**Background**
A maker of servo drives sells them to builders of packaging and indexing machines, and also as spares. It needs an industrial AC servo motor for direct drive of a machine axis. The motor has to drop into an established mounting pattern and work with drives and cables already in the field.

**Goals**
- 8 N m at standstill, 32 N m peak, 3 kW and 4,500 rpm, both ways.
- Rotor inertia below 10 kg cm².
- Bearings good for 12,000 hours at 4,500 rpm with 700 N across the middle of the shaft end and 150 N pushing it inward.
- IP65 in a 40 °C workshop, with no forced cooling.
- The drive can read the winding's temperature and the motor's stored data.
- Cables can be changed with the motor on the machine.

**Constraints**
- Flange 115 mm square, spigot 95 j6 and 3 mm high, four 9 mm holes on a 130 mm circle. M8 socket screws go in from the motor's side.
- Shaft end 19 k6 x 40 mm, key 6 x 6 x 32 mm, M6 centre thread. Hubs are drawn up to the plane of the mounting face.
- At most 295 mm behind the mounting face and 95 mm above the axis; otherwise inside the flange's square. At most 10.5 kg.
- The drive runs from 400 V three-phase mains. It gives 11 A crest continuously and 50 A for 0.4 s, reads a resolver at 7 V and 4 kHz, and supplies 5 V for stored data.
- Two cables leave toward the shaft: power up to 10 mm thick, feedback up to 9 mm. Each has a flange with two M3 screws 18 mm apart. Their plugs are fitted after threading.
- All touchable metal is earthed.
- Axes are horizontal; no holding brake is needed.
- 12,000 motors a year, in the middle of the price range.

# The design

**What fits between the mounting screws**

The mounting screws set the diameter. An M8 socket head is 13 mm across and sits 65 mm from the axis, so its inner edge is at 58.5 mm. I run a channel of 7 mm radius down each corner of the body for the head and its driver. The channel's root is 57.35 mm from the axis. The head has about 1 mm of room, so a 16 mm washer doesn't fit. With a wall of 7 mm at the flats, the stator can be 100 mm across.

Torque goes with bore squared times length. A stator a tenth smaller needs its stack lengthened from 102 to 126 mm. That just fits the length limit, but takes about 11% more magnet area for the same torque. I keep 100 mm outside, a 58 mm bore and 204 sheets of 0.5 mm.

There are 24 slots and eight poles. Each phase has four coils of 23 turns in series. Counting on 1.07 T in the gap, torque per ampere of crest is 1.5 × 184 conductors × 1.07 T × 0.102 m × 0.0285 m × 0.96 for skew, about 0.82 N m. So 8 N m takes 9.8 A of the drive's 11 A, and 32 N m takes 39 A of its 50 A if the iron doesn't saturate. The same winding gives 70 V per 1,000 rpm. At 4,500 rpm that is 315 V, or 445 V crest, under the 566 V of rectified 400 V mains.

An induction rotor would spend part of the current on magnetising and add rotor heat, which a sealed motor sheds badly. I bond magnets to the rotor's surface instead, 3 mm thick, under a 0.25 mm glass band, with 0.5 mm of air outside. At 4,500 rpm a 13.5 g magnet pulls outward with 0.0135 × 471² × 0.027, about 80 N, or 0.14 MPa on its bond. Three packs stand 5° apart, which spreads one 15° slot pitch and calms the cogging. As a solid cylinder of 57 x 102 mm at 7.6 g/cm³, the rotor has ½ × 1.98 kg × 2.85² cm², about 8 kg cm². Its holes and end rings nearly cancel.

**Gripping the iron in aluminium**

A cast pot would make body and rear end in one piece. At 1° of draft over 166 mm, though, its bore would taper by 2.9 mm a side, and turning that away opens the casting's pores. I extrude the body in 6063-T6, saw it and turn both ends. The channels come free, and four hidden voids save metal while leaving 7 mm round the stator.

The stator is shrunk in against a shoulder. With tolerances the fit is 0.13 to 0.27 mm. At 180 °C the housing grows by 0.37 mm, so even the largest stack drops in. Aluminium outgrows steel by 0.09 mm at 100 °C, leaving 0.04 mm on the loosest pair. That is about 2.9 MPa, and 2.9 × 32,000 mm² × 0.15 × 50 mm gives roughly 700 N m against 32 needed. The price is stress when cold. At the tightest fit the wall carries about 0.0027 × 69 GPa × 0.74 (the rest is taken by the stator), or 138 MPa, and more at the channel roots. That is close to the alloy's yield.

**Fixing one bearing and letting the other slide**

700 N in the middle of the shaft end acts 40 mm ahead of the front bearing, and the bearings are 192 mm apart. The front one carries 700 × 232/192, plus half the rotor's weight, about 860 N. The 150 N inward is 0.17 of that, too little to count in a 6205's rating. A 6205 rated at 14 kN lasts (14/0.86)³ million turns, or 16,000 hours at 4,500 rpm. A 6204 would come to about 12,000 hours, and its 20 mm bore leaves only half a millimetre of shoulder beside a 19 mm shaft end. The 25 mm journal gives a 24 mm shoulder, level with the mounting face.

Shoulders and circlips fix the front bearing both ways, with a picked shim to take out end play. The rear 6203 slides on a wave washer, because housing and shaft part by 192 × 80 K × 11.5 × 10⁻⁶, about 0.18 mm, when hot.

The shaft is C45. Its weakest section is the keyway. Taken as the 15.5 mm circle that remains, it sees 44 MPa in torsion at 32 N m and 31 MPa in bending. That bending reverses every turn, so the keyway and grooves still need a fatigue sum. The key's flank carries about 60 MPa.

**Leads out, water kept out**

A terminal box over the stator would need a window through the wall that grips it. I put the box on the rear housing, where the winding's leads already end. The seat and two windows are then cast in. The three phase leads end in a keyed plug that passes the larger window, so the wound stator is tested complete before it goes in. The resolver, bought for the drive's 7 V and 4 kHz, sits behind the bearing wall, and its leads rise through the second window. A small board holds the data memory, a 5 V EEPROM, and joins resolver and thermistor to the drive's signal plugs.

Flat gaskets are squeezed from 2 to 1.6 mm. Cast stops or a rim take the screws' force metal to metal, so the rubber can't creep and loosen them. The stops, rim and joint faces of the box are milled and left unpainted. They therefore also carry the earth from rear housing to base, lid and entry plate. The end cover's four stops are milled bare too, and earth it on the rear housing's bare end face. O-rings close the housing joints and a lip seal closes the shaft. The entry seal has closed skins, which the fitter pierces only where a cable goes.

At 12,000 a year, dies pay for the flange, rear housing, cover and box in A380, with 0.5 mm left on faces that are machined. The sheets run to 2.4 million of each kind a year, so they are stamped.

**Building it round a strong magnet**

The stator goes into the hot housing, then the rear housing goes on with the plugs led out through its window. The rotor is pressed together, banded, balanced and fitted to the front flange. The magnets would snap it against the teeth, so the motor stands on its rear face and the rotor is lowered between centres, the lower one on a mandrel sliding in the bearing wall. Resolver, box and cover follow. Cables are changed by removing the entry plate and lid. The resolver is reached through the end cover.

**Against the brief**

- Torque: 8 and 32 N m are within the drive's current by calculation, with cold magnets. At 100 °C they lose about 9%, so 8 N m takes some 10.7 A of the 11 A. The hot field must be worked out, and turns or magnets changed if it falls short; to be tested. Copper loss at 8 N m is 3 × 7² × 0.48 Ω, about 70 W cold, and with the higher current some 110 W hot, so 40 °C without a fan needs a heat run.
- 3 kW at 4,500 rpm takes 6.4 N m; to be tested hot. On 400 V mains the no-load voltage allows the speed, either way round; the winding's inductive drop is still to be added. On a 300 V bus the motor would stop near 3,000 rpm.
- Inertia: met by calculation, about 8 kg cm².
- Bearing life: met, 16,000 hours by rating; grease life to be tested.
- IP65: to be tested, above all the lip seal running dry at 5.9 m/s and the pierced skins.
- Temperature: an NTC thermistor on a coil head reaches the drive's temperature plug. The brief doesn't say which sensor the drives read, so this stays open until the buyer names it. Stored data: without a memory the drive would find nothing to read, so the board carries a 5 V EEPROM of type 24C02, with clock and data on the feedback header. The type is my assumption, since the brief doesn't say what the drives read. This isn't met until one of the drives in the field has read it.
- Mounting and shaft end: met, with a 95 j6 x 3 mm spigot, 9 mm holes on 130 mm and a 19 k6 x 40 mm end. M8 screws must go in without washers.
- Size: met, 266.8 mm behind the face over the cover's screw heads, 86 mm above the axis, 115 mm wide.
- Mass: I declare 9.5 kg, the estimate from adding up the pieces. That is under 10.5 kg; to be weighed.
- Cables: the 11.5 mm holes and M3 threads suit both. The feedback cable's lane beside the power header is tight and needs trying with a real cable.
- Cable change on the machine: to be tested with that cable.
- Earthing: bare faces join the box, rear housing, body and flange. The end cover stands on a gasket, and screws with unmachined stops would be no sure earth for metal that a hand can reach. So its stops are milled bare like those of the box; the joint is to be tested.
- Brake: none needed. The space I call the brake room is mostly taken by coil heads and leads, with only about 8 mm free ahead of the bearing hub, so a braked version needs a longer rear casting.
- Price: not costed.

The spot I trust least is the cold housing at its channel roots. The stress there must be calculated, and the fit narrowed or the alloy changed if it reaches yield. The tightest fits then need a trial before the dies and gauges are settled.

design.py (build123d, millimetres) builds the pieces and their assembly, and ends with product, the parts list, where each made piece names the folder of its shop programs. Its other words: bodies: what moves as one, the first standing still; joins: how the copies of a body hold; joints: a tree, each at 0 in the pose drawn; cables: drawn only; order: each copy with the way it comes from, and how far; show: about six seconds of the product at work; stands: false if it is held, hung or bolted down; mounted: what a wall, door or bench holds; in_place: wound, tied or threaded where it sits; carries: the load of its use; yearly: how many are made in a year; spec: the ratings, loads, sizes and flows of such a product; drives: what moves each axis; tolerances: datums, sizes and fits that matter, by piece. Part 1 of 2:

FILE: design.py
"""Three-phase AC servo motor: 115 flange, 8 N m, resolver, terminal box.

Round pieces are built about their own z, which lies along +x in the product, with their y up.
Stations (..._AT) are measured along the shaft from the mounting face, heights (..._UP) from the shaft's axis.
"""

import math

from build123d import *


# ---- Shop sizes
STOCK = 0.5  # on cast faces that are machined
LEAD = 0.5  # lead-in chamfers
CAST_R = 1  # inside corners of castings
GASKET_T, GASKET_GAP = 2, 1.6  # flat gaskets of 50 Shore, free and squeezed
STOP_BORE, STOP_DRAFT = 4.3, 2  # cast stops carry each M4 screw's load past its gasket, metal on metal
PITCH = {3: 0.5, 4: 0.7, 5: 0.8, 6: 1}
CLEAR = {3: 3.4, 4: 4.5, 5: 5.5}
SUNK_HEAD = 2.24  # of an ISO 10642 screw, times its size

FLANGE, FLANGE_T, FLANGE_R = 115, 9, 11.5
RIDGE, RIM_DRAFT, FACE_DRAFT, RIM_EDGE = 3, 3, 7, 1.5  # the die parts in a ridge this far behind the face
SPIGOT_D, SPIGOT_H, SPIGOT_WALL = 95, 3, 4
SPIGOT_BAND = (-0.009, 0.013)  # j6
BOLT_CIRCLE, BOLT_D = 130, 9
SINK_D, SINK_DEPTH = 9.5, 5.5  # for the front screws' heads
WEB = 4
HUB_D, HUB_END, HUB_GRIP = 60, -32.5, 13  # turned with the bearing seat, and held while the spigot is turned
SEAL_BOSS_D, SEAL_BOSS_AT = 48, -2  # clear of a hub that sits on the shaft's shoulder
FLANGE_RIBS, RIB_T, RIB_REACH = 8, 3, 6.5
AXIS_Z = FLANGE / 2

# ---- Housing
BODY, BODY_LEN = 114, 166
CHANNEL, CHANNEL_R, EDGE_R = 38.5, 7, 2  # corner channels for the mounting bolts
TIE_X, TIE_Y, TIE_M, TIE_TAP = 51.5, 33, 5, 16  # screws of both end castings
VOID_WALL, VOID_L, VOID_H, VOID_R = 2.5, 15, 10, 2  # three-cornered, so that the wall round the stator keeps its thickness
RAW_BORE = 98  # as extruded
REGISTER_D, REGISTER_LEN, REGISTER_PLAY, RECESS = 106, 5, 0.02, 5.3
CORD, CORD_BORE, CORD_GROOVE_D, CORD_GROOVE_W, CORD_LAND = 1.5, 103, 103.7, 2, 1.2  # O-ring 103 x 1.5
DOWEL_D, DOWEL_LEN, DOWEL_IN, DOWEL_PLAY, DOWEL_XY = 3, 8, 5, 0.1, (53, -23)
FOOT_AT = -FLANGE_T - BODY_LEN

# ---- Rear housing and end cover
FOOT_T, REAR_LEN, REAR_D, REAR_DRAFT = 6.5, 85, 111, 0.6
EAR_X, EAR_Y, EAR_R, COVER_M, COVER_TAP = 33.3, 45, 5, 4, 10  # screw ribs
ROOM_D, BACK_ROOM_D, CORE_DRAFT = 104.4, 102.6, 1.6  # mouths of the brake room and the resolver room
WALL_AT, REAR_HUB_AT, REAR_HUB_D, REAR_RIBS = -219, -204, 48, 6  # bearing wall
PILOT_BOSS_D, CLAMP_CIRCLE, CLAMP_BOSS_W, CLAMP_BOSS_REACH, CLAMP_M, CLAMP_TAP = 60, 62, 7, 37.5, 3, 6
CLAMP_ANGLES, BRIDGE_D, BRIDGE_GAP = (30, 150, 270), 67, 0.3  # the clamps bridge a turned relief
SEAT_W, SEAT_UP, SEAT_WALL = 59.6, 57.9, 4
COVER_AT = FOOT_AT - REAR_LEN - GASKET_GAP
COVER_T, CROWN_H, CROWN_D, COVER_WALL, LIP_H, LIP_PLAY = 2.4, 2.5, 105.5, 2.5, 3.6, 0.5
COVER_STOP_D = 6.4
GATE_FLAT = 0.4  # on the cover's underside
END_SHRINK = (REAR_LEN - FOOT_T) * math.tan(math.radians(REAR_DRAFT))  # of the outline, from foot to cover

# ---- Terminal box, from its own middle
BOX_L, BOX_W, BOX_R, BOX_DRAFT = 84, 62, 4, 1.5
BOX_AT = FOOT_AT - BOX_L / 2
BASE_UP, BASE_H, FLOOR, BASE_WALL, BASE_RIM = SEAT_UP + GASKET_GAP, 6.5, 2.4, 5, 1.5
BOX_M, LID_SCREW_X, LID_SCREW_Y = 4, 37.8, 26.5
BASE_SCREW_X, BASE_SCREW_Y, BASE_SINK_D, BASE_STOP_D, SEAT_TAP = 25, 20.5, 9.2, 7.8, 7.2
POWER_WINDOW, SIGNAL_WINDOW = (9, -9.5, 20, 28), (-31.5, 0, 8.6, 20)  # x, y, length, width: each passes its plugs
WINDOW_R, WINDOW_LIP = 3, 1  # the gasket stands this far into the windows
LID_UP, LID_FLANGE, LID_H, LID_WALL = BASE_UP + BASE_H, 3, 20, 2.5
DOME_W, DOME_REAR, DOME_R, DOME_CORNER, DOME_DRAFT = 59, -39, 2.5, 3.5, 2.5
NICHE_X, NICHE_Y, NICHE_R = 32.5, 22, 4.5  # where the dome gives way to the lid screws
SNOUT_FROM, SNOUT_TO, SNOUT_LOW, SNOUT_R = 42.5, 49.3, -6, 3
MOUTH_W, MOUTH_H, MOUTH_UP, MOUTH_R = 33, 12.5, 8.4, 4
ENTRY_T, ENTRY_UP, ENTRY_SCREW_Y, ENTRY_TAP = 3, 7, 21.5, 5.1  # thread depth
CABLE_Y, CABLE_UP, CABLE_D, GRIP_M, GRIP_PITCH = 9, 8, 11.5, 3, 18  # cable holes, and the threads for each cable's flange
GRIP_SINK_D, ENTRY_EDGE = 4.2, 0.5
ENTRY_STOP_W, ENTRY_STOP_H = 6.6, 10
BEAD_H, BEAD_W, BEAD_LAND, SKIN_T = 0.6, 1.2, 0.3, 1  # only the bead round the mouth is squeezed
LABEL_L, LABEL_W, LABEL_T, LABEL_AT = 70, 40, 0.3, -120

# ---- Stator
SHEET, SHEETS, STACK_AT = 0.5, 204, -58
STACK = SHEET * SHEETS
STATOR_D, STATOR_BORE = 100, 58
SHRINK_FIT, STATOR_BAND = 0.18, (-0.03, 0.07)  # the housing goes on at 180 C, and the smallest blank is still gripped when the winding trips
SLOTS, TOOTH, SLOT_MOUTH, SLOT_LIP, SLOT_FROM, SLOT_TO, SLOT_R = 24, 4, 2.2, 29.8, 30.8, 43, 1
LINER_T, CUFF = 0.25, 3
WEDGE_FROM, WEDGE_T, WEDGE_LAP = 30.9, 0.4, 3  # the wedge's legs lap the liner
SPAN = 3  # slots from one side of a coil to the other
LOW_HEAD, HIGH_HEAD, HEAD_D = (3.5, 16), (17, 23), (87, 95)  # the two tiers of coil heads, beyond the stack
TAPE_T, TAPE_W = 0.25, 18  # insulates the heads from the housing
THERMISTOR_W, THERMISTOR_H, THERMISTOR_L, THERMISTOR_ANGLE = 3, 2, 7, 128
SLOT_ANGLE = 360 / SLOTS

# ---- Rotor
POLES, PACKS, AIR_GAP, BAND_T, MAGNET_T, MAGNET_ARC = 8, 3, 0.5, 0.25, 3, 38
ROTOR_D = STATOR_BORE - 2 * AIR_GAP
CORE_D = ROTOR_D - 2 * (BAND_T + MAGNET_T)
MAGNET_PLAY = 0.3  # each magnet is this much shorter than its pack
CORE_BORE, CORE_FIT, POLE_RIB_W, POLE_RIB_H, PIN_HOLE_D, PIN_CIRCLE = 28, 0.07, 2.8, 1, 6, 39
CORE_BAND = (-0.032, 0.032)  # of the punched bore, whose press fit carries the torque
SKEW = SLOT_ANGLE / PACKS
RING_D, RING_T = 56, 5

# ---- Shaft and bearings: DIN 748 end 19 k6 x 40, DIN 6885 keyway, DIN 332 centre hole M6
END_D, END_LEN, END_CHAMFER = 19, 40, 1
END_SHOULDER_D, END_RELIEF_D, END_RELIEF_W = 24, 18.6, 2  # the square face that a hub is drawn against
CENTRE_M, CENTRE_TAP, CENTRE_CONE_D, TAIL_CONE_D = 6, 16, 9.6, 4.2
KEY_B, KEY_L, KEY_DEPTH, KEYWAY_B, KEYWAY_L = 6, 32, 3.5, 5.97, 32.2
FRONT_BEARING, FRONT_BEARING_AT = (25, 33.6, 52, 15), -12.5  # 6205-2Z C3: bore, inner ring, outside, width
REAR_BEARING, REAR_BEARING_AT = (17, 24.4, 40, 12), -206  # 6203-2Z C3
JOURNAL_FIT, SLIDING_PLAY = 0.01, 0.02  # k6 shaft end and journals; the rear outer ring floats
K6_TO_18, K6_TO_30 = (0.001, 0.012), (0.002, 0.015)  # ISO 286, over the nominal size
SHOULDER_D, COLLAR_D, COLLAR_LEN, NECK_D = 31, 33, 5, 22.5
SEAL_OD, SEAL_W, SEAL_AT, SEAL_LEAD, SEAL_STOP_D, RELIEF_D = 40, 7, SEAL_BOSS_AT - LEAD, 1.2, 36, 46
BORE_CLIP_T, BORE_CLIP_GROOVE, BORE_CLIP_SLOT = 2, 55, 2.15  # DIN 472 52
SHAFT_CLIP_T, SHAFT_CLIP_GROOVE, SHAFT_CLIP_SLOT = 1.2, 23.9, 1.3  # DIN 471 25
SHIM_D, SHIM_BORE, SHIM_T = 51.9, 42, 0.3  # DIN 988, picked so that the circlip just enters and the bearing has no end play
WAVE_OD, WAVE_ID, WAVE_T, WAVE_HIGH, WAVE_BITE, WAVE_STOP_D = 39.6, 33.2, 0.5, 1.9, 0.3, 32
CLIP_AT = FRONT_BEARING_AT - FRONT_BEARING[3]
SHIM_AT, GROOVE_AT = FRONT_BEARING_AT + SHIM_T, CLIP_AT - BORE_CLIP_T  # the seat's floor and the groove's rear flank
WAVE_AT = REAR_BEARING_AT - REAR_BEARING[3] - WAVE_HIGH

# ---- Resolver, size 21
RESOLVER_AT, RESOLVER_D, RESOLVER_RIM, RESOLVER_BODY_D, RESOLVER_LEN = -225, 52.4, 10, 49, 24
RESOLVER_BORE, RESOLVER_ROTOR_D, RESOLVER_GAP, RESOLVER_PLAY = 12, 32, 0.3, 0.02
NUT_M, NUT_PITCH, NUT_H, SHAFT_TAIL = 10, 1, 5, -258
WASHER_D, WASHER_BORE, WASHER_T = 16.6, 10.7, 2.5  # DIN 25201 wedge-locking pair
THREAD_RELIEF_D, THREAD_RELIEF_W = 8.4, 2
CLAMP_T, CLAMP_W, CLAMP_NOSE, CLAMP_HEEL = 3, 10, 6, 5.5

# ---- Inside the box, from its middle
# The power header stands behind the -y entry, and leaves a lane from the +y entry to the board for the feedback cable.
HEADER_X, HEADER_Y, HEADER_L, HEADER_W, HEADER_H, POLE_PITCH = 17.5, -8, 17, 32, 9, 7.62
HEADER_SCREW_X, HEADER_SCREW_PITCH, HEADER_EAR_T, PAD_H, POST_D, POST_M = 30, 10, 3, 5.5, 7, 3
EARTH_X, EARTH_PAD_D, EARTH_PAD_H, EARTH_M, EARTH_TAP = 1.5, 9, 3.4, 4, 7.6  # in line with the base screws
LUG_T, LUG_TUBE, LUG_END = 1.6, 4.2, 14
SPRING_WASHER_D, SPRING_WASHER_T, SPRING_WASHER_W = 7.6, 0.9, 1.5  # DIN 127 B 4
BOARD_X, BOARD_L, BOARD_W, BOARD_T, BOARD_UP, BOARD_HOLE_X, BOARD_HOLE_Y, BOARD_HOLE_D = -16, 25, 46, 1.6, 8, 1, 19, 3.2
POWER_PLUG_H, LEAD_UP, POWER_LEAD_D, SIGNAL_LEAD_D = 10, 6, 2.4, 1.5
LEAD_BEND, EARTH_NOSE = 3 * POWER_LEAD_D, 3
POWER_RISE, SIGNAL_RISE = HEADER_X - HEADER_L / 2 - LEAD_BEND, -34  # where the leads come up through the windows
EARTH_LEAD_X, EARTH_LEAD_UP = EARTH_X + LUG_END + LEAD_BEND, EARTH_PAD_H + LUG_TUBE / 2  # where the earth lead leaves the header
PIN_PITCH, PIN_DRILL, SOCKET_H, PLUG_H, CONTACT_GRIP = 2, 0.75, 6, 8, 0.04
CHIP_X, CHIP_Y = -0.5, 7  # the data memory, beside the feedback header
SOCKETS = {"resolver": (-9, 0, 6, 1), "feedback": (8, 7, 5, 2), "temperature": (8, -6.5, 4, 1), "thermistor": (8, -16.5, 2, 1)}  # x, y, pins, rows


def slope(degrees):
    return math.tan(math.radians(degrees))


def polar(radius, degrees):
    return radius * math.cos(math.radians(degrees)), radius * math.sin(math.radians(degrees))


def four(x, y):
    return [(x, y), (-x, y), (-x, -y), (x, -y)]


def both_sides(half):
    """A plan from its corners on the +y side."""
    return half + [(p[0], -p[1], *p[2:]) for p in reversed(half)]


def both_flanks(half):
    """A section from its corners on the +x side."""
    return half + [(-p[0], *p[1:]) for p in reversed(half)]


def outline(points, plane=Plane.XY):
    """A closed outline; a point's third number rounds that corner."""
    with BuildSketch(plane) as sketch:
        with BuildLine():
            Polyline(*[p[:2] for p in points], close=True)
        make_face()
        for x, y, radius in [p for p in points if len(p) == 3]:
            fillet(sketch.vertices().sort_by_distance((x, y, 0))[0], radius)
    return sketch.sketch


def half_section(points):
    """(radius, z) outline of a round body."""
    return outline(points, Plane.XZ)


def drafted(sketch, depth, angle, way=(0, 0, 1)):
    """An extrusion whose walls lean in by the draft angle."""
    with BuildPart() as body:
        extrude(sketch, depth, dir=way)
        walls = [f for f in body.faces() if abs(f.normal_at().dot(Vector(way))) < 0.5]
        draft(walls, Plane(sketch.faces()[0].center(), z_dir=way), angle)
    return body.part


def drill_depth(size, thread):
    return thread + 2 * PITCH[size]


def tapped(size, thread):
    """A blind tapped hole from z = 0 down: the thread, the core hole beyond it and the drill's point."""
    core, deep = (size - PITCH[size]) / 2, drill_depth(size, thread)
    with BuildPart() as hole:
        revolve(half_section([(0, 0), (size / 2, 0), (size / 2, -thread), (core, -thread), (core, -deep), (0, -deep - core * slope(20))]), Axis.Z)
    return hole.part


def drilled(d, deep):
    """A blind hole from z = 0 down, with the drill's point."""
    with BuildPart() as hole:
        revolve(half_section([(0, 0), (d / 2, 0), (d / 2, -deep), (0, -deep - d / 2 * slope(20))]), Axis.Z)
    return hole.part


def countersunk(d, sink, deep):
    """A hole from z = 0 down, with a 90 degree countersink."""
    with BuildPart() as hole:
        revolve(half_section([(0, 0), (sink / 2, 0), (d / 2, (d - sink) / 2), (d / 2, -deep), (0, -deep)]), Axis.Z)
    return hole.part


def cored(d, length):
    """A cast hole from z = 0 up, which widens by its draft."""
    with BuildPart() as hole:
        Cone(d / 2, d / 2 + length * slope(STOP_DRAFT), length, align=(Align.CENTER, Align.CENTER, Align.MIN))
    return hole.part


def round_stop(d, high):
    """A cast boss from z = 0 up."""
    with BuildPart() as stop:
        Cone(d / 2, d / 2 - high * slope(STOP_DRAFT), high, align=(Align.CENTER, Align.CENTER, Align.MIN))
    return stop.part


def facing_back(x, y, z):
    """A place on a face that looks toward -z."""
    return Location((x, y, z), (180, 0, 0))


DOWN = (0, 0, -1)
TIES = four(TIE_X, TIE_Y)
EARS = four(EAR_X, EAR_Y)
BOLTS = [polar(BOLT_CIRCLE / 2, 45 + 90 * k) for k in range(4)]
CLAMPS = [polar(CLAMP_CIRCLE / 2, a) for a in CLAMP_ANGLES]
LID_SCREWS = four(LID_SCREW_X, LID_SCREW_Y)
BASE_SCREWS = four(BASE_SCREW_X, BASE_SCREW_Y)
EARTH_SCREW = (EARTH_X, BASE_SCREW_Y)
BASE_STOPS = [*BASE_SCREWS, EARTH_SCREW]
HEADER_SCREWS = [(HEADER_SCREW_X, HEADER_Y + s * HEADER_SCREW_PITCH / 2) for s in (1, -1)]
BOARD_SCREWS = [(BOARD_X + BOARD_HOLE_X, s * BOARD_HOLE_Y) for s in (1, -1)]
ENTRY_SCREWS = [(s * ENTRY_SCREW_Y, ENTRY_UP) for s in (1, -1)]
GRIP_HOLES = [(y, CABLE_UP + z) for y, z in four(CABLE_Y, GRIP_PITCH / 2)]
QUARTER = [(BODY / 2, CHANNEL, EDGE_R), (CHANNEL, CHANNEL, CHANNEL_R), (CHANNEL, BODY / 2, EDGE_R)]
BODY_OUTLINE = [(a * x - b * y, b * x + a * y, r) for a, b in ((1, 0), (0, 1), (-1, 0), (0, -1)) for x, y, r in QUARTER]
VOID_X, VOID_Y = CHANNEL - VOID_WALL, BODY / 2 - VOID_WALL
VOID = [(VOID_X, VOID_Y), (VOID_X - VOID_L, VOID_Y), (VOID_X, VOID_Y - VOID_H)]
BOX_IN_REAR = Plane((0, 0, -BOX_L / 2), x_dir=(0, 0, 1), z_dir=(0, 1, 0))  # the box's plan, on the rear housing's axis


# ======================================================================== Housings


def flange_casting():
    """The front flange as it leaves the die; z = 0 is the mounting face."""
    back, floor, seat, stop = -FLANGE_T - STOCK, RECESS - FLANGE_T + 0.3, SHIM_AT - STOCK, SEAL_AT - SEAL_W + STOCK
    spigot, dish, bore, recess = SPIGOT_D / 2, SPIGOT_D / 2 - SPIGOT_WALL - 0.5, FRONT_BEARING[2] / 2 - STOCK, REGISTER_D / 2 - STOCK
    hub = HUB_D / 2 + STOCK
    with BuildPart() as flange:
        with BuildSketch(Plane.XY.offset(-RIDGE), mode=Mode.PRIVATE) as plate:
            RectangleRounded(FLANGE, FLANGE, FLANGE_R)
            Circle(recess - 0.1, mode=Mode.SUBTRACT)
            with Locations(*BOLTS):
                Circle(BOLT_D / 2 - 0.8, mode=Mode.SUBTRACT)
        add(drafted(plate.sketch, RIDGE + STOCK, FACE_DRAFT))
        add(drafted(plate.sketch, -back - RIDGE, RIM_DRAFT, DOWN))
        ends = flange.faces().filter_by(Plane.XY).sort_by(Axis.Z)
        fillet(ends[0].outer_wire().edges() + ends[-1].outer_wire().edges(), RIM_EDGE)
        revolve(half_section([  # spigot, dished web, seal boss and bearing hub
            (REGISTER_D / 2, STOCK), (spigot + STOCK + 0.2, STOCK, 0.6), (spigot + STOCK, SPIGOT_H), (dish + 0.3, SPIGOT_H), (dish, floor + WEB - 0.5, CAST_R),
            (hub - 1, seat + WEB, 3), (SEAL_BOSS_D / 2 + 0.5, seat + WEB, CAST_R), (SEAL_BOSS_D / 2, SEAL_BOSS_AT),
            (SEAL_OD / 2 - STOCK, SEAL_BOSS_AT), (SEAL_OD / 2 - STOCK - 0.4, stop, 0.6),
            (SEAL_STOP_D / 2 - STOCK, stop), (SEAL_STOP_D / 2 - STOCK - 0.3, stop - 2.5), (RELIEF_D / 2 - STOCK - 0.2, stop - 2.5, 0.6), (RELIEF_D / 2 - STOCK, seat),
            (bore - 0.7, seat, 0.6), (bore, HUB_END), (hub, HUB_END), (hub + 0.5, seat, 2), (dish, floor, 2), (recess - 0.2, floor, 0.6), (recess - 0.05, floor - 2),
            (REGISTER_D / 2, floor - 2)]), Axis.Z)
        with BuildSketch(Plane.XY.offset(seat - 5)):
            with PolarLocations(HUB_D / 2 + RIB_REACH, FLANGE_RIBS):
                Rectangle(2 * RIB_REACH + 3, RIB_T)
        ribs = extrude(amount=14, taper=-2, mode=Mode.PRIVATE)
        room = revolve(half_section([(HUB_D / 2 - 1, seat - 3.5), (HUB_D / 2 + 3, seat - 3.5), (dish - 2, floor - 2), (dish - 1, floor + 1), (HUB_D / 2 - 1, seat + 2)]), Axis.Z, mode=Mode.PRIVATE)
        add(ribs & room)
        with Locations(*[(x, y, STOCK) for x, y in TIES]):
            Cone(SINK_D / 2 - 0.9, SINK_D / 2 - STOCK, SINK_DEPTH, align=(Align.CENTER, Align.CENTER, Align.MAX), mode=Mode.SUBTRACT)
    return flange.part


def make_front_flange():
    register, bore, spigot, floor = REGISTER_D / 2, FRONT_BEARING[2] / 2, SPIGOT_D / 2, RECESS - FLANGE_T
    stop = SEAL_AT - SEAL_W
    with BuildPart() as flange:
        add(flange_casting())
        revolve(half_section([  # mounting face and spigot
            (FLANGE, 0), (spigot, 0), (spigot, SPIGOT_H - LEAD), (spigot - LEAD, SPIGOT_H), (FLANGE, SPIGOT_H)]), Axis.Z, mode=Mode.SUBTRACT)
        revolve(half_section([  # joint face and register
            (FLANGE, -FLANGE_T), (register + LEAD, -FLANGE_T), (register, -FLANGE_T + LEAD), (register, floor), (spigot, floor),
            (spigot, -12), (FLANGE, -12)]), Axis.Z, mode=Mode.SUBTRACT)
        revolve(half_section([  # seats of seal, bearing and circlip
            (0, SEAL_BOSS_AT), (SEAL_OD / 2 + LEAD, SEAL_BOSS_AT), (SEAL_OD / 2, SEAL_AT), (SEAL_OD / 2, stop), (SEAL_STOP_D / 2, stop),
            (SEAL_STOP_D / 2, stop - 1.5), (RELIEF_D / 2, stop - 1.5), (RELIEF_D / 2, SHIM_AT), (bore, SHIM_AT), (bore, GROOVE_AT + BORE_CLIP_SLOT),
            (BORE_CLIP_GROOVE / 2, GROOVE_AT + BORE_CLIP_SLOT), (BORE_CLIP_GROOVE / 2, GROOVE_AT), (bore, GROOVE_AT), (bore, HUB_END + LEAD),
            (bore + LEAD, HUB_END), (0, HUB_END)]), Axis.Z, mode=Mode.SUBTRACT)
        revolve(half_section([  # the hub's true grip
            (HUB_D / 2 - LEAD, HUB_END), (HUB_D / 2, HUB_END + LEAD), (HUB_D / 2, HUB_END + HUB_GRIP), (HUB_D / 2 + 2, HUB_END + HUB_GRIP + 2),
            (HUB_D / 2 + 2, HUB_END)]), Axis.Z, mode=Mode.SUBTRACT)
        with Locations(*BOLTS):
            Hole(BOLT_D / 2)
        with Locations(*TIES):
            CounterBoreHole(CLEAR[TIE_M] / 2, SINK_D / 2, SINK_DEPTH)
        with Locations(facing_back(*DOWEL_XY, -FLANGE_T)):
            add(drilled(DOWEL_D + DOWEL_PLAY, DOWEL_LEN - DOWEL_IN + 1), mode=Mode.SUBTRACT)
    return flange.part


def make_housing():
    """z = 0 is the front joint face."""
    register, groove = (REGISTER_D - REGISTER_PLAY) / 2, CORD_GROOVE_D / 2
    shoulder = STACK_AT + FLANGE_T
    with BuildPart() as housing:
        with BuildSketch(Plane.XY.offset(REGISTER_LEN)):
            add(outline(BODY_OUTLINE))
            Circle(RAW_BORE / 2, mode=Mode.SUBTRACT)
            for across, up in four(1, 1):
                add(outline([(across * x, up * y, VOID_R) for x, y in VOID]), mode=Mode.SUBTRACT)
        extrude(amount=-BODY_LEN - 2 * REGISTER_LEN)
        for face, out in ((0, 1), (-BODY_LEN, -1)):
            end = [(BODY, 0), (register, 0), (register, CORD_LAND), (groove, CORD_LAND), (groove, CORD_LAND + CORD_GROOVE_W), (register, CORD_LAND + CORD_GROOVE_W),
                   (register, REGISTER_LEN - LEAD), (register - LEAD, REGISTER_LEN), (BODY, REGISTER_LEN)]
            revolve(half_section([(r, face + out * z) for r, z in end]), Axis.Z, mode=Mode.SUBTRACT)
        tail = -BODY_LEN - REGISTER_LEN
        revolve(half_section([(0, shoulder), (STATOR_D / 2, shoulder), (STATOR_D / 2, tail + LEAD), (STATOR_D / 2 + LEAD, tail), (0, tail)]), Axis.Z, mode=Mode.SUBTRACT)
        with Locations(*TIES, *[facing_back(x, y, -BODY_LEN) for x, y in TIES]):
            add(tapped(TIE_M, TIE_TAP), mode=Mode.SUBTRACT)
        with Locations(DOWEL_XY, facing_back(*DOWEL_XY, -BODY_LEN)):
            add(drilled(DOWEL_D, DOWEL_IN + 0.5), mode=Mode.SUBTRACT)
    return housing.part


def round_outline(inset):
    """The rear housing's barrel with its four screw ribs, this much smaller than at the foot."""
    with BuildSketch() as sketch:
        Circle(REAR_D / 2 - inset)
        with Locations(*EARS):
            Circle(EAR_R - inset)
        with Locations((EAR_X, 0), (-EAR_X, 0)):
            Rectangle(2 * (EAR_R - inset), 2 * EAR_Y)
        Rectangle(2 * EAR_X, EAR_Y + EAR_R - inset, align=(Align.CENTER, Align.MIN))  # the upper ribs run flat into the barrel
        fillet([v for v in sketch.vertices() if abs(math.hypot(v.X, v.Y) - REAR_D / 2 + inset) < 0.01 and abs(v.Y) > 1], CAST_R + inset)
    return sketch.sketch


def brake_room():
    """The room ahead of the bearing wall, as a plain cone."""
    wall = WALL_AT - FOOT_AT
    floor = ROOM_D / 2 + wall * slope(CORE_DRAFT)
    with BuildPart() as room:
        revolve(half_section([(0, 1), (ROOM_D / 2 + slope(CORE_DRAFT), 1), (floor, wall, 0.8), (0, wall)]), Axis.Z)
    return room.part


def resolver_room():
    wall, mouth = WALL_AT - WEB - FOOT_AT, -REAR_LEN - 1
    floor = BACK_ROOM_D / 2 - (REAR_LEN + wall) * slope(CORE_DRAFT)
    with BuildPart() as room:
        revolve(half_section([(0, mouth), (BACK_ROOM_D / 2 + slope(CORE_DRAFT), mouth), (floor, wall, 0.8), (0, wall)]), Axis.Z)
    return room.part


def windows(inset=0):
    """The ways of the leads and their plugs into the box, in its plan."""
    with BuildSketch() as sketch:
        for x, y, length, width in (POWER_WINDOW, SIGNAL_WINDOW):
            with Locations((x, y)):
                RectangleRounded(length - 2 * inset, width - 2 * inset, WINDOW_R - inset)
    return sketch.sketch


def seat_plan():
    """The box seat narrows to the rear with the barrel."""
    front, rear = SEAT_W / 2, SEAT_W / 2 - BOX_L * slope(REAR_DRAFT)
    return outline([(BOX_L / 2, front, BOX_R), (1 - BOX_L / 2, rear, BOX_R), (1 - BOX_L / 2, -rear, BOX_R), (BOX_L / 2, -front, BOX_R)])


def seat_opening():
    """Inside the seat's rim, round the bosses of the base screws and the earth screw; its corners close the lid screws' holes."""
    with BuildSketch() as sketch:
        RectangleRounded(BOX_L - 2 * SEAT_WALL - 2, SEAT_W - 2 * SEAT_WALL - 1, 4.5)
        with Locations(*[(x, y + math.copysign(3, y)) for x, y in BASE_STOPS]):
            SlotCenterToCenter(6, 2 * BOX_M + 0.6, rotation=90, mode=Mode.SUBTRACT)
        fillet([v for v in sketch.vertices() if abs(v.Y) > BASE_SCREW_Y + 1 and abs(v.X) < BASE_SCREW_X + 5], 1.5)
    return sketch.sketch


def rear_casting():
    """The rear housing as it leaves the die; z = 0 is the joint face of its foot."""
    wall, hub, stop = WALL_AT - FOOT_AT, REAR_HUB_AT - FOOT_AT, WAVE_AT - FOOT_AT + STOCK
    ledge, rim = RESOLVER_AT - FOOT_AT - STOCK, RESOLVER_AT - RESOLVER_RIM - FOOT_AT - STOCK
    bore, pilot, top = REAR_BEARING[2] / 2 - STOCK, RESOLVER_D / 2 - STOCK, BOX_IN_REAR.offset(SEAT_UP + STOCK)
    with BuildPart() as rear:
        add(drafted(outline(BODY_OUTLINE, Plane.XY.offset(STOCK)), FOOT_T + STOCK, 1, DOWN))
        add(drafted(Plane.XY.offset(-FOOT_T) * round_outline(0), REAR_LEN - FOOT_T + STOCK, REAR_DRAFT, DOWN))
        revolve(half_section([(REAR_D / 2 - 1, 1 - FOOT_T), (REAR_D / 2 + 0.9, 1 - FOOT_T), (REAR_D / 2 + 0.9, -FOOT_T), (REAR_D / 2, -FOOT_T, 0.8),
                              (REAR_D / 2 - 0.1, -FOOT_T - 2), (REAR_D / 2 - 1, -FOOT_T - 2)]), Axis.Z)  # the barrel's root
        extrude(top * seat_plan(), -20)
        x, y = SEAT_W / 2 - 0.15, EAR_Y + EAR_R - 0.05
        root = [(x + 3, y - 3), (x + 3, y), (x, y, 1.5), (x, y + 3)]  # the seat's root on the ribs
        add(drafted(outline(both_flanks(root), Plane.XY.offset(-FOOT_T)), BOX_L - 1 - BOX_R - FOOT_T, REAR_DRAFT, DOWN))
        with BuildPart(mode=Mode.SUBTRACT):  # the seat is cored down to the barrel
            add(drafted(top * seat_opening(), 12, 3, (0, -1, 0)))
            Cylinder(REAR_D / 2 - 0.5, 2 * REAR_LEN, rotation=(0, 0, -90), mode=Mode.SUBTRACT)
        extrude(top * windows(), 14, dir=(0, -1, 0), taper=3, mode=Mode.SUBTRACT)
        with Locations(*[top.location * Pos(x, y) for x, y in BASE_STOPS]):  # cored leads for the drill
            Cone(1.1, 1.45, SEAT_TAP, align=(Align.CENTER, Align.CENTER, Align.MAX), mode=Mode.SUBTRACT)
        add([brake_room(), resolver_room()], mode=Mode.SUBTRACT)
        revolve(half_section([  # bearing hub and resolver boss
            (0, hub), (REAR_HUB_D / 2, hub), (REAR_HUB_D / 2 + 0.7, wall, 1.5), (REAR_HUB_D / 2 + 4, wall), (PILOT_BOSS_D / 2 + 3, wall - WEB),
            (PILOT_BOSS_D / 2 + 0.6, wall - WEB, 1.5), (PILOT_BOSS_D / 2, rim), (0, rim)]), Axis.Z)
        flank = [(RIB_T / 2, wall + 6), (RIB_T / 2 + 0.3, wall, CAST_R), (RIB_T, wall), (RIB_T, wall - 1)]
        rib = extrude(outline(both_flanks(flank), Plane.YZ.offset(REAR_HUB_D / 2 - 0.5)), 29, dir=(1, 0, 0), mode=Mode.PRIVATE)
        with PolarLocations(0, REAR_RIBS):
            add(rib)
        with BuildSketch(Plane.XY.offset(rim)):
            with PolarLocations(CLAMP_BOSS_REACH - CLAMP_BOSS_W, len(CLAMP_ANGLES), start_angle=CLAMP_ANGLES[0]):
                SlotOverall(2 * CLAMP_BOSS_W, CLAMP_BOSS_W)
        extrude(amount=wall - WEB - rim + 1, taper=-3)
        revolve(half_section([  # cored for bearing and resolver
            (0, hub), (bore, hub), (bore - 0.7, stop, 0.6), (WAVE_STOP_D / 2 - STOCK, stop), (WAVE_STOP_D / 2 - STOCK - 0.4, wall - WEB),
            (pilot - 2.5, wall - WEB, 0.6), (pilot - 2.2, ledge), (pilot - 0.5, ledge, 0.6), (pilot, rim), (0, rim)]), Axis.Z, mode=Mode.SUBTRACT)
    return rear.part


def make_rear_housing():
    hub, stop, ledge = REAR_HUB_AT - FOOT_AT, WAVE_AT - FOOT_AT, RESOLVER_AT - FOOT_AT
    register, bore, pilot, rim = REGISTER_D / 2, (REAR_BEARING[2] + SLIDING_PLAY) / 2, RESOLVER_D / 2, ledge - RESOLVER_RIM
    relief = rim + BRIDGE_GAP
    with BuildPart() as rear:
        add(rear_casting())
        revolve(half_section([(0, 2), (BODY, 2), (BODY, 0), (register + LEAD, 0), (register, -LEAD), (register, -RECESS), (0, -RECESS)]), Axis.Z, mode=Mode.SUBTRACT)
        revolve(half_section([  # bearing seat and resolver pilot
            (0, hub), (bore + LEAD, hub), (bore, hub - LEAD), (bore, stop), (WAVE_STOP_D / 2, stop),
            (WAVE_STOP_D / 2, ledge), (pilot, ledge), (pilot, relief + LEAD), (pilot + LEAD, relief), (BRIDGE_D / 2 - BRIDGE_GAP, relief), (BRIDGE_D / 2, rim),
            (CLAMP_BOSS_REACH + 1, rim), (CLAMP_BOSS_REACH + 1, rim - 2), (0, rim - 2)]), Axis.Z, mode=Mode.SUBTRACT)
        split(bisect_by=Plane.XY.offset(-REAR_LEN))
        split(bisect_by=BOX_IN_REAR.offset(SEAT_UP), keep=Keep.BOTTOM)
        with Locations(*TIES):
            Hole(CLEAR[TIE_M] / 2, FOOT_T)
        with Locations(DOWEL_XY):
            add(drilled(DOWEL_D + DOWEL_PLAY, DOWEL_LEN - DOWEL_IN + 1), mode=Mode.SUBTRACT)
        with Locations(*[facing_back(x, y, -REAR_LEN) for x, y in EARS]):
            add(tapped(COVER_M, COVER_TAP), mode=Mode.SUBTRACT)
        with Locations(*[facing_back(x, y, relief) for x, y in CLAMPS]):
            add(tapped(CLAMP_M, CLAMP_TAP), mode=Mode.SUBTRACT)
        with Locations(*[BOX_IN_REAR.offset(SEAT_UP).location * Pos(x, y) for x, y in BASE_SCREWS]):
            add(tapped(BOX_M, SEAT_TAP), mode=Mode.SUBTRACT)
        with Locations(BOX_IN_REAR.offset(SEAT_UP).location * Pos(*EARTH_SCREW)):
            add(tapped(EARTH_M, EARTH_TAP), mode=Mode.SUBTRACT)
    return rear.part


def cover_casting():
    """z = 0 is the face on the gasket."""
    lip, top = BACK_ROOM_D / 2 - LIP_PLAY, -COVER_T - CROWN_H
    with BuildPart() as cover:
        with BuildSketch(mode=Mode.PRIVATE) as rim:
            add(round_outline(END_SHRINK))
            with Locations((0, END_SHRINK + GATE_FLAT - REAR_D / 2)):
                Rectangle(REAR_D, 1, align=(Align.CENTER, Align.MAX), mode=Mode.SUBTRACT)
        add(drafted(rim.sketch, COVER_T, 2, DOWN))
        revolve(half_section([(0, LIP_H), (lip - 0.6, LIP_H), (lip - 0.1, LIP_H - LEAD), (lip, 0, LIP_PLAY), (lip + 1.5, 0),
                              (CROWN_D / 2 + 1, -COVER_T), (CROWN_D / 2, top, 1.5), (0, top)]), Axis.Z)
        revolve(half_section([(0, LIP_H), (lip - 2, LIP_H), (lip - 2.5, top + COVER_WALL, 1.5), (0, top + COVER_WALL)]), Axis.Z, mode=Mode.SUBTRACT)
        with Locations(*EARS):
            add(round_stop(COVER_STOP_D, GASKET_GAP + STOCK))
        with Locations(*[(x, y, GASKET_GAP + STOCK) for x, y in EARS]):
            add(cored(STOP_BORE, GASKET_GAP + STOCK + COVER_T).mirror(Plane.XY), mode=Mode.SUBTRACT)
        with Locations(*[(x, y, -COVER_T) for x, y in EARS]):
            Cone(EAR_R - 0.5, EAR_R - 0.8, CROWN_H, align=(Align.CENTER, Align.CENTER, Align.MAX), mode=Mode.SUBTRACT)
    return cover.part


def make_end_cover():
    """Its four stops are milled and stay bare, like the rear housing's end face: they earth the cover."""
    with BuildPart() as cover:
        add(cover_casting())
        with Locations(*[(x, y, GASKET_GAP) for x, y in EARS]):
            Cylinder(COVER_STOP_D / 2, 2 * STOCK, align=(Align.CENTER, Align.CENTER, Align.MIN), mode=Mode.SUBTRACT)
    return cover.part


def make_cover_gasket():
    with BuildPart() as gasket:
        with BuildSketch():
            add(round_outline(END_SHRINK))
            Circle(BACK_ROOM_D / 2, mode=Mode.SUBTRACT)
            with Locations(*EARS):
                Circle(COVER_STOP_D / 2, mode=Mode.SUBTRACT)
        extrude(amount=GASKET_T)
    return gasket.part


# ======================================================================== Terminal box


def box_inside(wall):
    """The box's plan, this far inside its edge and clear of the lid screws."""
    end, side, x, y = BOX_L / 2 - wall, BOX_W / 2 - wall, LID_SCREW_X - 2.6 - wall, LID_SCREW_Y - 2.5 - wall
    return outline(both_sides([(end, y, 6.5 - wall), (x, y, wall), (x, side, 6.5 - wall), (-x, side, 6.5 - wall), (-x, y, wall), (-end, y, 6.5 - wall)]))


def make_seat_gasket():
    """The plugs pass through its openings, whose rims keep the leads off the windows' edges."""
    with BuildPart() as gasket:
        with BuildSketch():
            add(seat_plan())
            add(windows(WINDOW_LIP), mode=Mode.SUBTRACT)
            with Locations(*BASE_STOPS):
                Circle(BASE_STOP_D / 2, mode=Mode.SUBTRACT)
        extrude(amount=GASKET_T)
    return gasket.part


def base_casting():
    """z = 0 is the face on the gasket."""
    top = Plane.XY.offset(BASE_H + STOCK)
    with BuildPart() as base:
        with BuildSketch():
            RectangleRounded(BOX_L, BOX_W, BOX_R)
        extrude(amount=BASE_H + STOCK, taper=BOX_DRAFT)
        add(drafted(top * box_inside(BASE_RIM), GASKET_GAP + STOCK, 4, DOWN), mode=Mode.SUBTRACT)  # the lid gasket's bed
        add(drafted(top * box_inside(BASE_WALL), BASE_H + STOCK - FLOOR, 4, DOWN), mode=Mode.SUBTRACT)
        fillet(base.faces().filter_by(Plane.XY).sort_by(Axis.Z)[1].edges(), 0.6)
        for spots, height in ((HEADER_SCREWS, PAD_H), (BOARD_SCREWS, BOARD_UP)):
            with Locations(*[(x, y, FLOOR) for x, y in spots]):
                Cone(POST_D / 2 + 0.4, POST_D / 2, height - FLOOR, align=(Align.CENTER, Align.CENTER, Align.MIN))
        with Locations((*EARTH_SCREW, FLOOR)):
            add(round_stop(EARTH_PAD_D, EARTH_PAD_H + STOCK - FLOOR))
        with Locations(*[facing_back(x, y, 0) for x, y in BASE_STOPS]):
            add(round_stop(BASE_STOP_D, GASKET_GAP + STOCK))
        extrude(windows(), FLOOR, taper=-5, mode=Mode.SUBTRACT)
    return base.part


def make_box_base():
    """Its five stops, its rim and the earth pad are milled and stay bare: they bond seat, base and lid."""
    with BuildPart() as base:
        add(base_casting())
        split(bisect_by=Plane.XY.offset(-GASKET_GAP))
        with BuildSketch(Plane.XY.offset(BASE_H)):
            Rectangle(BOX_L, BOX_W)
            with Locations(*BOARD_SCREWS):
                Circle(POST_D / 2 + 1, mode=Mode.SUBTRACT)
        extrude(amount=STOCK, mode=Mode.SUBTRACT)
        with Locations((*EARTH_SCREW, EARTH_PAD_H)):
            Cylinder(EARTH_PAD_D / 2, STOCK, align=(Align.CENTER, Align.CENTER, Align.MIN), mode=Mode.SUBTRACT)
            Hole(CLEAR[EARTH_M] / 2)
        with Locations(*[(x, y, FLOOR) for x, y in BASE_SCREWS]):
            add(countersunk(CLEAR[BOX_M], BASE_SINK_D, FLOOR + GASKET_GAP), mode=Mode.SUBTRACT)
        with Locations(*LID_SCREWS):
            Hole(BOX_M / 2)
        with Locations(*HEADER_SCREWS, *BOARD_SCREWS):
            Hole(POST_M / 2)
    return base.part


def make_lid_gasket():
    with BuildPart() as gasket:
        with BuildSketch():
            add(box_inside(BASE_RIM + 0.3))
            add(box_inside(BASE_WALL), mode=Mode.SUBTRACT)
        extrude(amount=GASKET_T)
    return gasket.part


def entry_outline():
    """The snout's end, which seal and plate repeat; x across the box, y up from the lid's underside."""
    side, lean = BOX_W / 2, slope(1)
    right = [(side + SNOUT_LOW * lean, SNOUT_LOW, SNOUT_R), (side, 0), (side - LID_H * lean, LID_H, SNOUT_R)]
    return outline(both_flanks(right))


def lid_room():
    x, y, side = NICHE_X - LID_WALL, NICHE_Y - LID_WALL, DOME_W / 2 - LID_WALL
    plan = outline(both_sides([(BOX_L / 2 - BASE_WALL, y, 1.8), (x, y, 4.5), (x, side, 1.8), (-x, side, 1.8), (-x, y, 4.5), (DOME_REAR + LID_WALL, y, 1.8)]))
    with BuildPart() as room:
        add(drafted(Plane.XY.offset(-STOCK) * plan, LID_H - LID_WALL + STOCK, DOME_DRAFT))
        fillet(room.faces().sort_by(Axis.Z)[-1].edges(), CAST_R)
    return room.part


def lid_mouth():
    """The cables' way through the snout."""
    with BuildPart() as mouth:
        with BuildSketch(Plane.YZ.offset(SNOUT_TO + STOCK)):
            with Locations((0, MOUTH_UP)):
                RectangleRounded(MOUTH_W, MOUTH_H, MOUTH_R)
        extrude(amount=16 + STOCK, dir=(-1, 0, 0), taper=2.5)
    return mouth.part


def lid_casting():
    """z = 0 is the face on the base."""
    x, y, side, r, end = NICHE_X, NICHE_Y, DOME_W / 2, DOME_CORNER, SNOUT_TO + STOCK
    dome = outline(both_sides([(SNOUT_TO + 8, side + 0.8, r), (SNOUT_FROM + 0.2, side + 0.8, r), (SNOUT_FROM + 0.2, y, NICHE_R), (x, y, r), (x, side, r),
                               (-x, side, r), (-x, y, r - 0.7), (DOME_REAR, y, r)]))
    flange = outline(both_sides([(SNOUT_FROM + 1, BOX_W / 2), (-BOX_L / 2, BOX_W / 2, BOX_R)]))
    flank = outline([(SNOUT_FROM - 0.2, 0), (SNOUT_FROM, SNOUT_LOW, CAST_R), (end, SNOUT_LOW), (end, LID_H), (SNOUT_FROM + 0.3, LID_H, CAST_R)], Plane.XZ)
    with BuildPart() as snout:
        extrude(Plane.YZ.offset(end) * entry_outline(), 10, dir=(-1, 0, 0))
        extrude(flank, BOX_W, both=True, mode=Mode.INTERSECT)
    with BuildPart() as lid:
        add(drafted(dome, LID_H, DOME_DRAFT))
        fillet(lid.faces().sort_by(Axis.Z)[-1].edges(), DOME_R)
        split(bisect_by=Plane.YZ.offset(end), keep=Keep.BOTTOM)
        add(drafted(flange, LID_FLANGE, BOX_DRAFT))
        add(drafted(flange, STOCK, 5, DOWN))
        add(snout.part)
        add([lid_room(), lid_mouth()], mode=Mode.SUBTRACT)
        with Locations(*[(x, y, -STOCK) for x, y in LID_SCREWS]):
            Cone(CLEAR[BOX_M] / 2 + 0.2, CLEAR[BOX_M] / 2, LID_FLANGE + STOCK, align=(Align.CENTER, Align.CENTER, Align.MIN), mode=Mode.SUBTRACT)
    return lid.part


def make_box_lid():
    """The joint face and the snout's end are milled and stay bare: they bond base, lid and entry plate."""
    with BuildPart() as lid:
        add(lid_casting())
        split(bisect_by=Plane.YZ.offset(SNOUT_TO), keep=Keep.BOTTOM)
        with Locations((SNOUT_FROM, 0, 0)):
            Box(2 * BOX_L, 2 * BOX_W, LID_H, align=(Align.MAX, Align.CENTER, Align.MAX), mode=Mode.SUBTRACT)
        with Locations(*[Plane.YZ.offset(SNOUT_TO).location * Pos(x, y) for x, y in ENTRY_SCREWS]):
            add(tapped(BOX_M, ENTRY_TAP), mode=Mode.SUBTRACT)
    return lid.part


def entry_slab():
    """Seal and plate are alike in their outline and cable holes; z = 0 is the side toward the lid."""
    with BuildPart() as slab:
        with BuildSketch(mode=Mode.PRIVATE) as face:
            add(entry_outline())
            with Locations((CABLE_Y, CABLE_UP), (-CABLE_Y, CABLE_UP)):
                Circle(CABLE_D / 2, mode=Mode.SUBTRACT)
        add(drafted(face.sketch, ENTRY_T, 3))
    return slab.part


def entry_stop(length):
    """The boss that reaches from the plate through the seal to the lid, from z = 0 down."""
    with BuildSketch() as root:
        SlotOverall(ENTRY_STOP_H, ENTRY_STOP_W, rotation=90)
    return drafted(root.sketch, length, STOP_DRAFT, DOWN)


def make_entry_seal():
    with BuildPart() as seal:
        add(entry_slab())
        with Locations(*[(x, y, ENTRY_T) for x, y in ENTRY_SCREWS]):
            add(entry_stop(ENTRY_T), mode=Mode.SUBTRACT)
        with BuildSketch(mode=Mode.PRIVATE) as bead:
            with Locations((0, MOUTH_UP)):
                for beyond, mode in ((BEAD_LAND + BEAD_W, Mode.ADD), (BEAD_LAND, Mode.SUBTRACT)):
                    RectangleRounded(MOUTH_W + 2 * beyond, MOUTH_H + 2 * beyond, MOUTH_R + beyond, mode=mode)
        add(drafted(bead.sketch, BEAD_H, 15, DOWN))
        with Locations((CABLE_Y, CABLE_UP), (-CABLE_Y, CABLE_UP)):  # skins, pierced when the cables go in
            Cylinder(CABLE_D / 2 + 1, SKIN_T, align=(Align.CENTER, Align.CENTER, Align.MIN))
    return seal.part


def entry_casting():
    with BuildPart() as plate:
        add(entry_slab())
        fillet(plate.faces().sort_by(Axis.Z)[-1].outer_wire().edges(), ENTRY_EDGE)
        with Locations(*ENTRY_SCREWS):
            add(entry_stop(ENTRY_T + STOCK))
        with Locations(*[(x, y, -ENTRY_T - STOCK) for x, y in ENTRY_SCREWS]):
            add(cored(STOP_BORE, 2 * ENTRY_T + STOCK), mode=Mode.SUBTRACT)
    return plate.part


def make_entry_plate():
    """The stops' ends are milled and stay bare, so that the cables' flanges earth their screens."""
    with BuildPart() as plate:
        add(entry_casting())
        split(bisect_by=Plane.XY.offset(-ENTRY_T))
        with Locations(*[(x, y, ENTRY_T) for x, y in GRIP_HOLES]):
            add(countersunk(GRIP_M, GRIP_SINK_D, ENTRY_T), mode=Mode.SUBTRACT)
    return plate.part


def make_rating_plate():
    with BuildPart() as plate:
        with BuildSketch():
            RectangleRounded(LABEL_L, LABEL_W, 2)
        extrude(amount=LABEL_T)
    return plate.part


# ======================================================================== Stator


def slot_side(u, inset=0.0):
    """Half the width of a slot, u from the axis, between parallel teeth."""
    half = math.radians(SLOT_ANGLE / 2)
    return u * math.tan(half) - (TOOTH / 2 + inset) / math.cos(half)


SLOT_OUTLINE = both_sides([(STATOR_BORE / 2 - 1, SLOT_MOUTH / 2), (SLOT_LIP, SLOT_MOUTH / 2), (SLOT_FROM, slot_side(SLOT_FROM)), (SLOT_TO, slot_side(SLOT_TO), SLOT_R)])
COIL_FROM, COIL_TO, WEDGE_TO = WEDGE_FROM + WEDGE_T, SLOT_TO - LINER_T, WEDGE_FROM + WEDGE_LAP


def make_stator_lamination():
    with BuildPart() as sheet:
        with BuildSketch():
            Circle((STATOR_D + SHRINK_FIT) / 2)
            Circle(STATOR_BORE / 2, mode=Mode.SUBTRACT)
            with PolarLocations(0, SLOTS):
                add(outline(SLOT_OUTLINE), mode=Mode.SUBTRACT)
        extrude(amount=SHEET)
    return sheet.part


def make_slot_liner():
    """Its lips run in under the tooth tips, as far as the slot's mouth."""
    outer = both_sides([(SLOT_LIP, SLOT_MOUTH / 2), (SLOT_FROM, slot_side(SLOT_FROM)), (SLOT_TO, slot_side(SLOT_TO), SLOT_R)])
    inner = both_sides([(SLOT_LIP + 1.5 * LINER_T, SLOT_MOUTH / 2), (WEDGE_FROM, slot_side(WEDGE_FROM, LINER_T)), (COIL_TO, slot_side(COIL_TO, LINER_T), SLOT_R - LINER_T)])
    with BuildPart() as liner:
        extrude(outline(outer + inner[::-1]), STACK / 2 + CUFF, both=True)
    return liner.part


def make_slot_wedge():
    """A U that seats on the liner's lips, with its legs between liner and coil."""
    section = [(u, slot_side(u, inset)) for u, inset in ((WEDGE_FROM, LINER_T), (WEDGE_TO, LINER_T), (WEDGE_TO, LINER_T + WEDGE_T), (COIL_FROM, LINER_T + WEDGE_T))]
    with BuildPart() as wedge:
        extrude(outline(both_sides(section)), STACK / 2 + CUFF, both=True)
    return wedge.part


def turned_by(points, degrees):
    c, s = polar(1, degrees)
    return [(c * p[0] - s * p[1], s * p[0] + c * p[1], *p[2:]) for p in points]

def make_coil(low):
    """23 turns of 2 x 0.85 wire: 70 V per 1000 rpm, 0.8 N m per ampere. A low coil's heads are bent out over the yoke; a high coil's pass above them."""
    # The turns and the phase papers between the heads are one solid
    half, (near, far) = SPAN * SLOT_ANGLE / 2, LOW_HEAD if low else HIGH_HEAD
    side = both_sides([(COIL_FROM, slot_side(COIL_FROM, LINER_T + WEDGE_T)), (WEDGE_TO, slot_side(WEDGE_TO, LINER_T + WEDGE_T)), (WEDGE_TO, slot_side(WEDGE_TO, LINER_T)),
                       (COIL_TO, slot_side(COIL_TO, LINER_T), SLOT_R - LINER_T)])
    inner, outer = (HEAD_D[0] / 2, HEAD_D[1] / 2) if low else (COIL_FROM, COIL_TO)
    with BuildPart() as head:
        with BuildSketch(Plane.XY.offset(STACK / 2 + near)):
            with BuildLine():
                CenterArc((0, 0), (inner + outer) / 2, -half, 2 * half)
            trace(line_width=outer - inner)
            reach = both_sides([(COIL_FROM, slot_side(COIL_FROM, LINER_T)), (outer, slot_side(outer, LINER_T), 3 if low else SLOT_R - LINER_T)])
            add([outline(turned_by(reach, a)) for a in (half, -half)])
        extrude(amount=far - near)
        for a in (half, -half):  # the wires bend out of the slot in an arc
            flank = Plane.XZ.rotated((0, 0, a)) if low else Plane.YZ.rotated((0, 0, a))
            corner, bend = (COIL_FROM, 10) if low else (math.copysign(slot_side(COIL_TO), a), 5.5)
            way = 1 if low else -math.copysign(1, a)
            with BuildSketch(flank):
                with Locations((corner, STACK / 2 + far)):
                    Rectangle(2 * bend, 2 * bend)
                with Locations((corner + way * bend, STACK / 2 + far - bend)):
                    Circle(bend, mode=Mode.SUBTRACT)
            extrude(amount=4.5 if low else STATOR_D / 2, both=low, mode=Mode.SUBTRACT)
    with BuildPart() as coil:
        for a in (half, -half):
            extrude(outline(turned_by(side, a)), STACK / 2 + near, both=True)
        add([head.part, head.part.mirror(Plane.XY)])
    return coil.part


def make_head_tape():
    with BuildPart() as tape:
        with BuildSketch():
            Circle(HEAD_D[1] / 2 + TAPE_T)
            Circle(HEAD_D[1] / 2, mode=Mode.SUBTRACT)
        extrude(amount=TAPE_W)
    return tape.part


def make_thermistor():
    """It lies flat on a coil head, at z = 0."""
    with BuildPart() as bead:
        Box(THERMISTOR_W, THERMISTOR_L, THERMISTOR_H, align=(Align.CENTER, Align.CENTER, Align.MIN))
        fillet(bead.edges().filter_by(Axis.Y), 0.4)
    return bead.part


# ======================================================================== Rotor


def make_rotor_lamination():
    with BuildPart() as sheet:
        with BuildSketch():
            Circle(CORE_D / 2)
            with PolarLocations(CORE_D / 2, POLES, start_angle=180 / POLES):  # ribs that place the magnets
                RectangleRounded(2 * POLE_RIB_H, POLE_RIB_W, 0.4)
            Circle(CORE_BORE / 2, mode=Mode.SUBTRACT)
            with PolarLocations(PIN_CIRCLE / 2, POLES):
                Circle(PIN_HOLE_D / 2, mode=Mode.SUBTRACT)
        extrude(amount=SHEET)
    return sheet.part


def make_magnet():
    with BuildPart() as magnet:
        with BuildSketch(Plane.XZ.rotated((0, 0, -MAGNET_ARC / 2))):
            with Locations((CORE_D / 2, 0)):
                Rectangle(MAGNET_T, STACK / PACKS - MAGNET_PLAY, align=(Align.MIN, Align.CENTER))
        revolve(axis=Axis.Z, revolution_arc=MAGNET_ARC)
    return magnet.part


def make_rotor_band():
    with BuildPart() as band:
        with BuildSketch():
            Circle(ROTOR_D / 2)
            Circle(ROTOR_D / 2 - BAND_T, mode=Mode.SUBTRACT)
        extrude(amount=STACK)
    return band.part


def make_balance_ring():
    with BuildPart() as ring:
        with BuildSketch():
            Circle(RING_D / 2)
            Circle(CORE_BORE / 2, mode=Mode.SUBTRACT)
        extrude(amount=RING_T)
        chamfer(ring.edges().filter_by(GeomType.CIRCLE), LEAD)
    return ring.part


def step(d, at, way, lead=LEAD):
    """The chamfered corner where a diameter of the shaft begins; way is the side on which it lies."""
    return [(d / 2 - lead, at), (d / 2, at + way * lead)]


END_SEAT, FRONT_JOURNAL, REAR_JOURNAL = END_D + JOURNAL_FIT, FRONT_BEARING[0] + JOURNAL_FIT, REAR_BEARING[0] + JOURNAL_FIT
CORE_SEAT, RESOLVER_SEAT = CORE_BORE + CORE_FIT, RESOLVER_BORE - RESOLVER_PLAY
COLLAR_AT, CORE_END = STACK_AT + RING_T, STACK_AT - STACK - RING_T - 2
THREAD_AT = RESOLVER_AT - RESOLVER_LEN + 1
SHAFT_FRONT = [  # (radius, station), from the output end to the collar
    *step(END_SEAT, END_LEN, -1, END_CHAMFER), (END_SEAT / 2, 0), (END_SHOULDER_D / 2, 0), (FRONT_JOURNAL / 2, -SEAL_LEAD), (FRONT_JOURNAL / 2, CLIP_AT),
    *step(SHOULDER_D, CLIP_AT, -1), (SHOULDER_D / 2, COLLAR_AT + COLLAR_LEN), *step(COLLAR_D, COLLAR_AT + COLLAR_LEN, -1)]
SHAFT_REAR = [  # from the tail to the collar
    *step(NUT_M, SHAFT_TAIL, 1, 0.8), (NUT_M / 2, THREAD_AT), *step(RESOLVER_SEAT, THREAD_AT, 1), (RESOLVER_SEAT / 2, RESOLVER_AT),
    *step(REAR_JOURNAL, RESOLVER_AT, 1), (REAR_JOURNAL / 2, REAR_BEARING_AT), *step(NECK_D, REAR_BEARING_AT, 1), (NECK_D / 2, CORE_END),
    *step(CORE_SEAT, CORE_END, 1, 1), (CORE_SEAT / 2, COLLAR_AT), (COLLAR_D / 2, COLLAR_AT)]


def make_shaft():
    """z = 0 is the shoulder in the mounting face."""
    with BuildPart() as shaft:
        revolve(half_section([(0, END_LEN), *SHAFT_FRONT, *SHAFT_REAR[::-1], (0, SHAFT_TAIL)]), Axis.Z)
        for d, at, width in ((END_RELIEF_D, 0, END_RELIEF_W), (SHAFT_CLIP_GROOVE, FRONT_BEARING_AT, SHAFT_CLIP_SLOT), (THREAD_RELIEF_D, THREAD_AT - THREAD_RELIEF_W, THREAD_RELIEF_W)):
            revolve(half_section([(d / 2, at), (COLLAR_D, at), (COLLAR_D, at + width), (d / 2, at + width)]), Axis.Z, mode=Mode.SUBTRACT)
        with Locations((0, 0, END_LEN)):
            add(tapped(CENTRE_M, CENTRE_TAP), mode=Mode.SUBTRACT)
        for end, d in ((Pos(0, 0, END_LEN), CENTRE_CONE_D), (facing_back(0, 0, SHAFT_TAIL), TAIL_CONE_D)):  # 60 degree centres
            with Locations(end):
                Cone(0, d / 2, d / 2 / slope(30), align=(Align.CENTER, Align.CENTER, Align.MAX), mode=Mode.SUBTRACT)
        with BuildSketch(Plane.YZ.offset(END_D / 2 - KEY_DEPTH)):
            with Locations((0, END_LEN / 2)):
                SlotOverall(KEYWAY_L, KEYWAY_B, rotation=90)
        extrude(amount=KEY_B, mode=Mode.SUBTRACT)
    return shaft.part


# ======================================================================== Resolver and board


def make_resolver_stator():
    """z = 0 is the face on the ledge; the leads leave toward +y."""
    bore, rim, body = RESOLVER_ROTOR_D / 2 + RESOLVER_GAP, (RESOLVER_D - RESOLVER_PLAY) / 2, RESOLVER_BODY_D / 2
    with BuildPart() as stator:
        revolve(half_section([(bore, 0), (rim - LEAD, 0), (rim, -LEAD), (rim, -RESOLVER_RIM), (body, -RESOLVER_RIM), (body, -RESOLVER_LEN, 0.5), (bore, -RESOLVER_LEN),
                              (bore, -15), (bore + 3, -15), (bore + 3, -12), (bore, -12)]), Axis.Z)
    return stator.part


def make_resolver_rotor():
    """The wound core ahead, the rotary transformer's bobbin behind."""
    bore, rim = RESOLVER_BORE / 2, RESOLVER_ROTOR_D / 2
    with BuildPart() as rotor:
        revolve(half_section([(bore, 0), (bore + 3, 0), (bore + 3, -1), (rim - 2, -1, 1), (rim - 2, -3), (rim, -3), (rim, -10), (rim - 2, -10), (rim - 2, -12, 1),
                              (bore + 3, -12), (bore + 3, -15), (rim, -15), (rim, -17), (rim - 2, -17), (rim - 2, -21), (rim, -21), (rim, -23), (bore + 4, -23),
                              (bore + 4, -RESOLVER_LEN), (bore, -RESOLVER_LEN)]), Axis.Z)
    return rotor.part


CLAMP_OUTLINE = both_sides([(-CLAMP_NOSE, CLAMP_W / 2, 1.5), (CLAMP_HEEL, CLAMP_W / 2, 3)])


def make_resolver_clamp():
    """The nose lies on the resolver's rim, the heel on the boss, and the screw pulls between them."""
    with BuildPart() as clamp:
        extrude(outline(CLAMP_OUTLINE), CLAMP_T, dir=(0, 0, 1))
        Hole(CLEAR[CLAMP_M] / 2)
    return clamp.part


def pins(count, rows):
    """A header's pins about its middle, the rows along y."""
    return [((row - (rows - 1) / 2) * PIN_PITCH, (k - (count - 1) / 2) * PIN_PITCH) for k in range(count) for row in range(rows)]


def make_memory_board():
    with BuildPart() as board:
        with BuildSketch():
            Rectangle(BOARD_L, BOARD_W)
            with Locations((BOARD_HOLE_X, BOARD_HOLE_Y), (BOARD_HOLE_X, -BOARD_HOLE_Y)):
                Circle(BOARD_HOLE_D / 2, mode=Mode.SUBTRACT)
            with Locations(*[(x + u, y + v) for x, y, count, rows in SOCKETS.values() for u, v in pins(count, rows)]):
                Circle(PIN_DRILL / 2, mode=Mode.SUBTRACT)
        extrude(amount=BOARD_T)
    return board.part
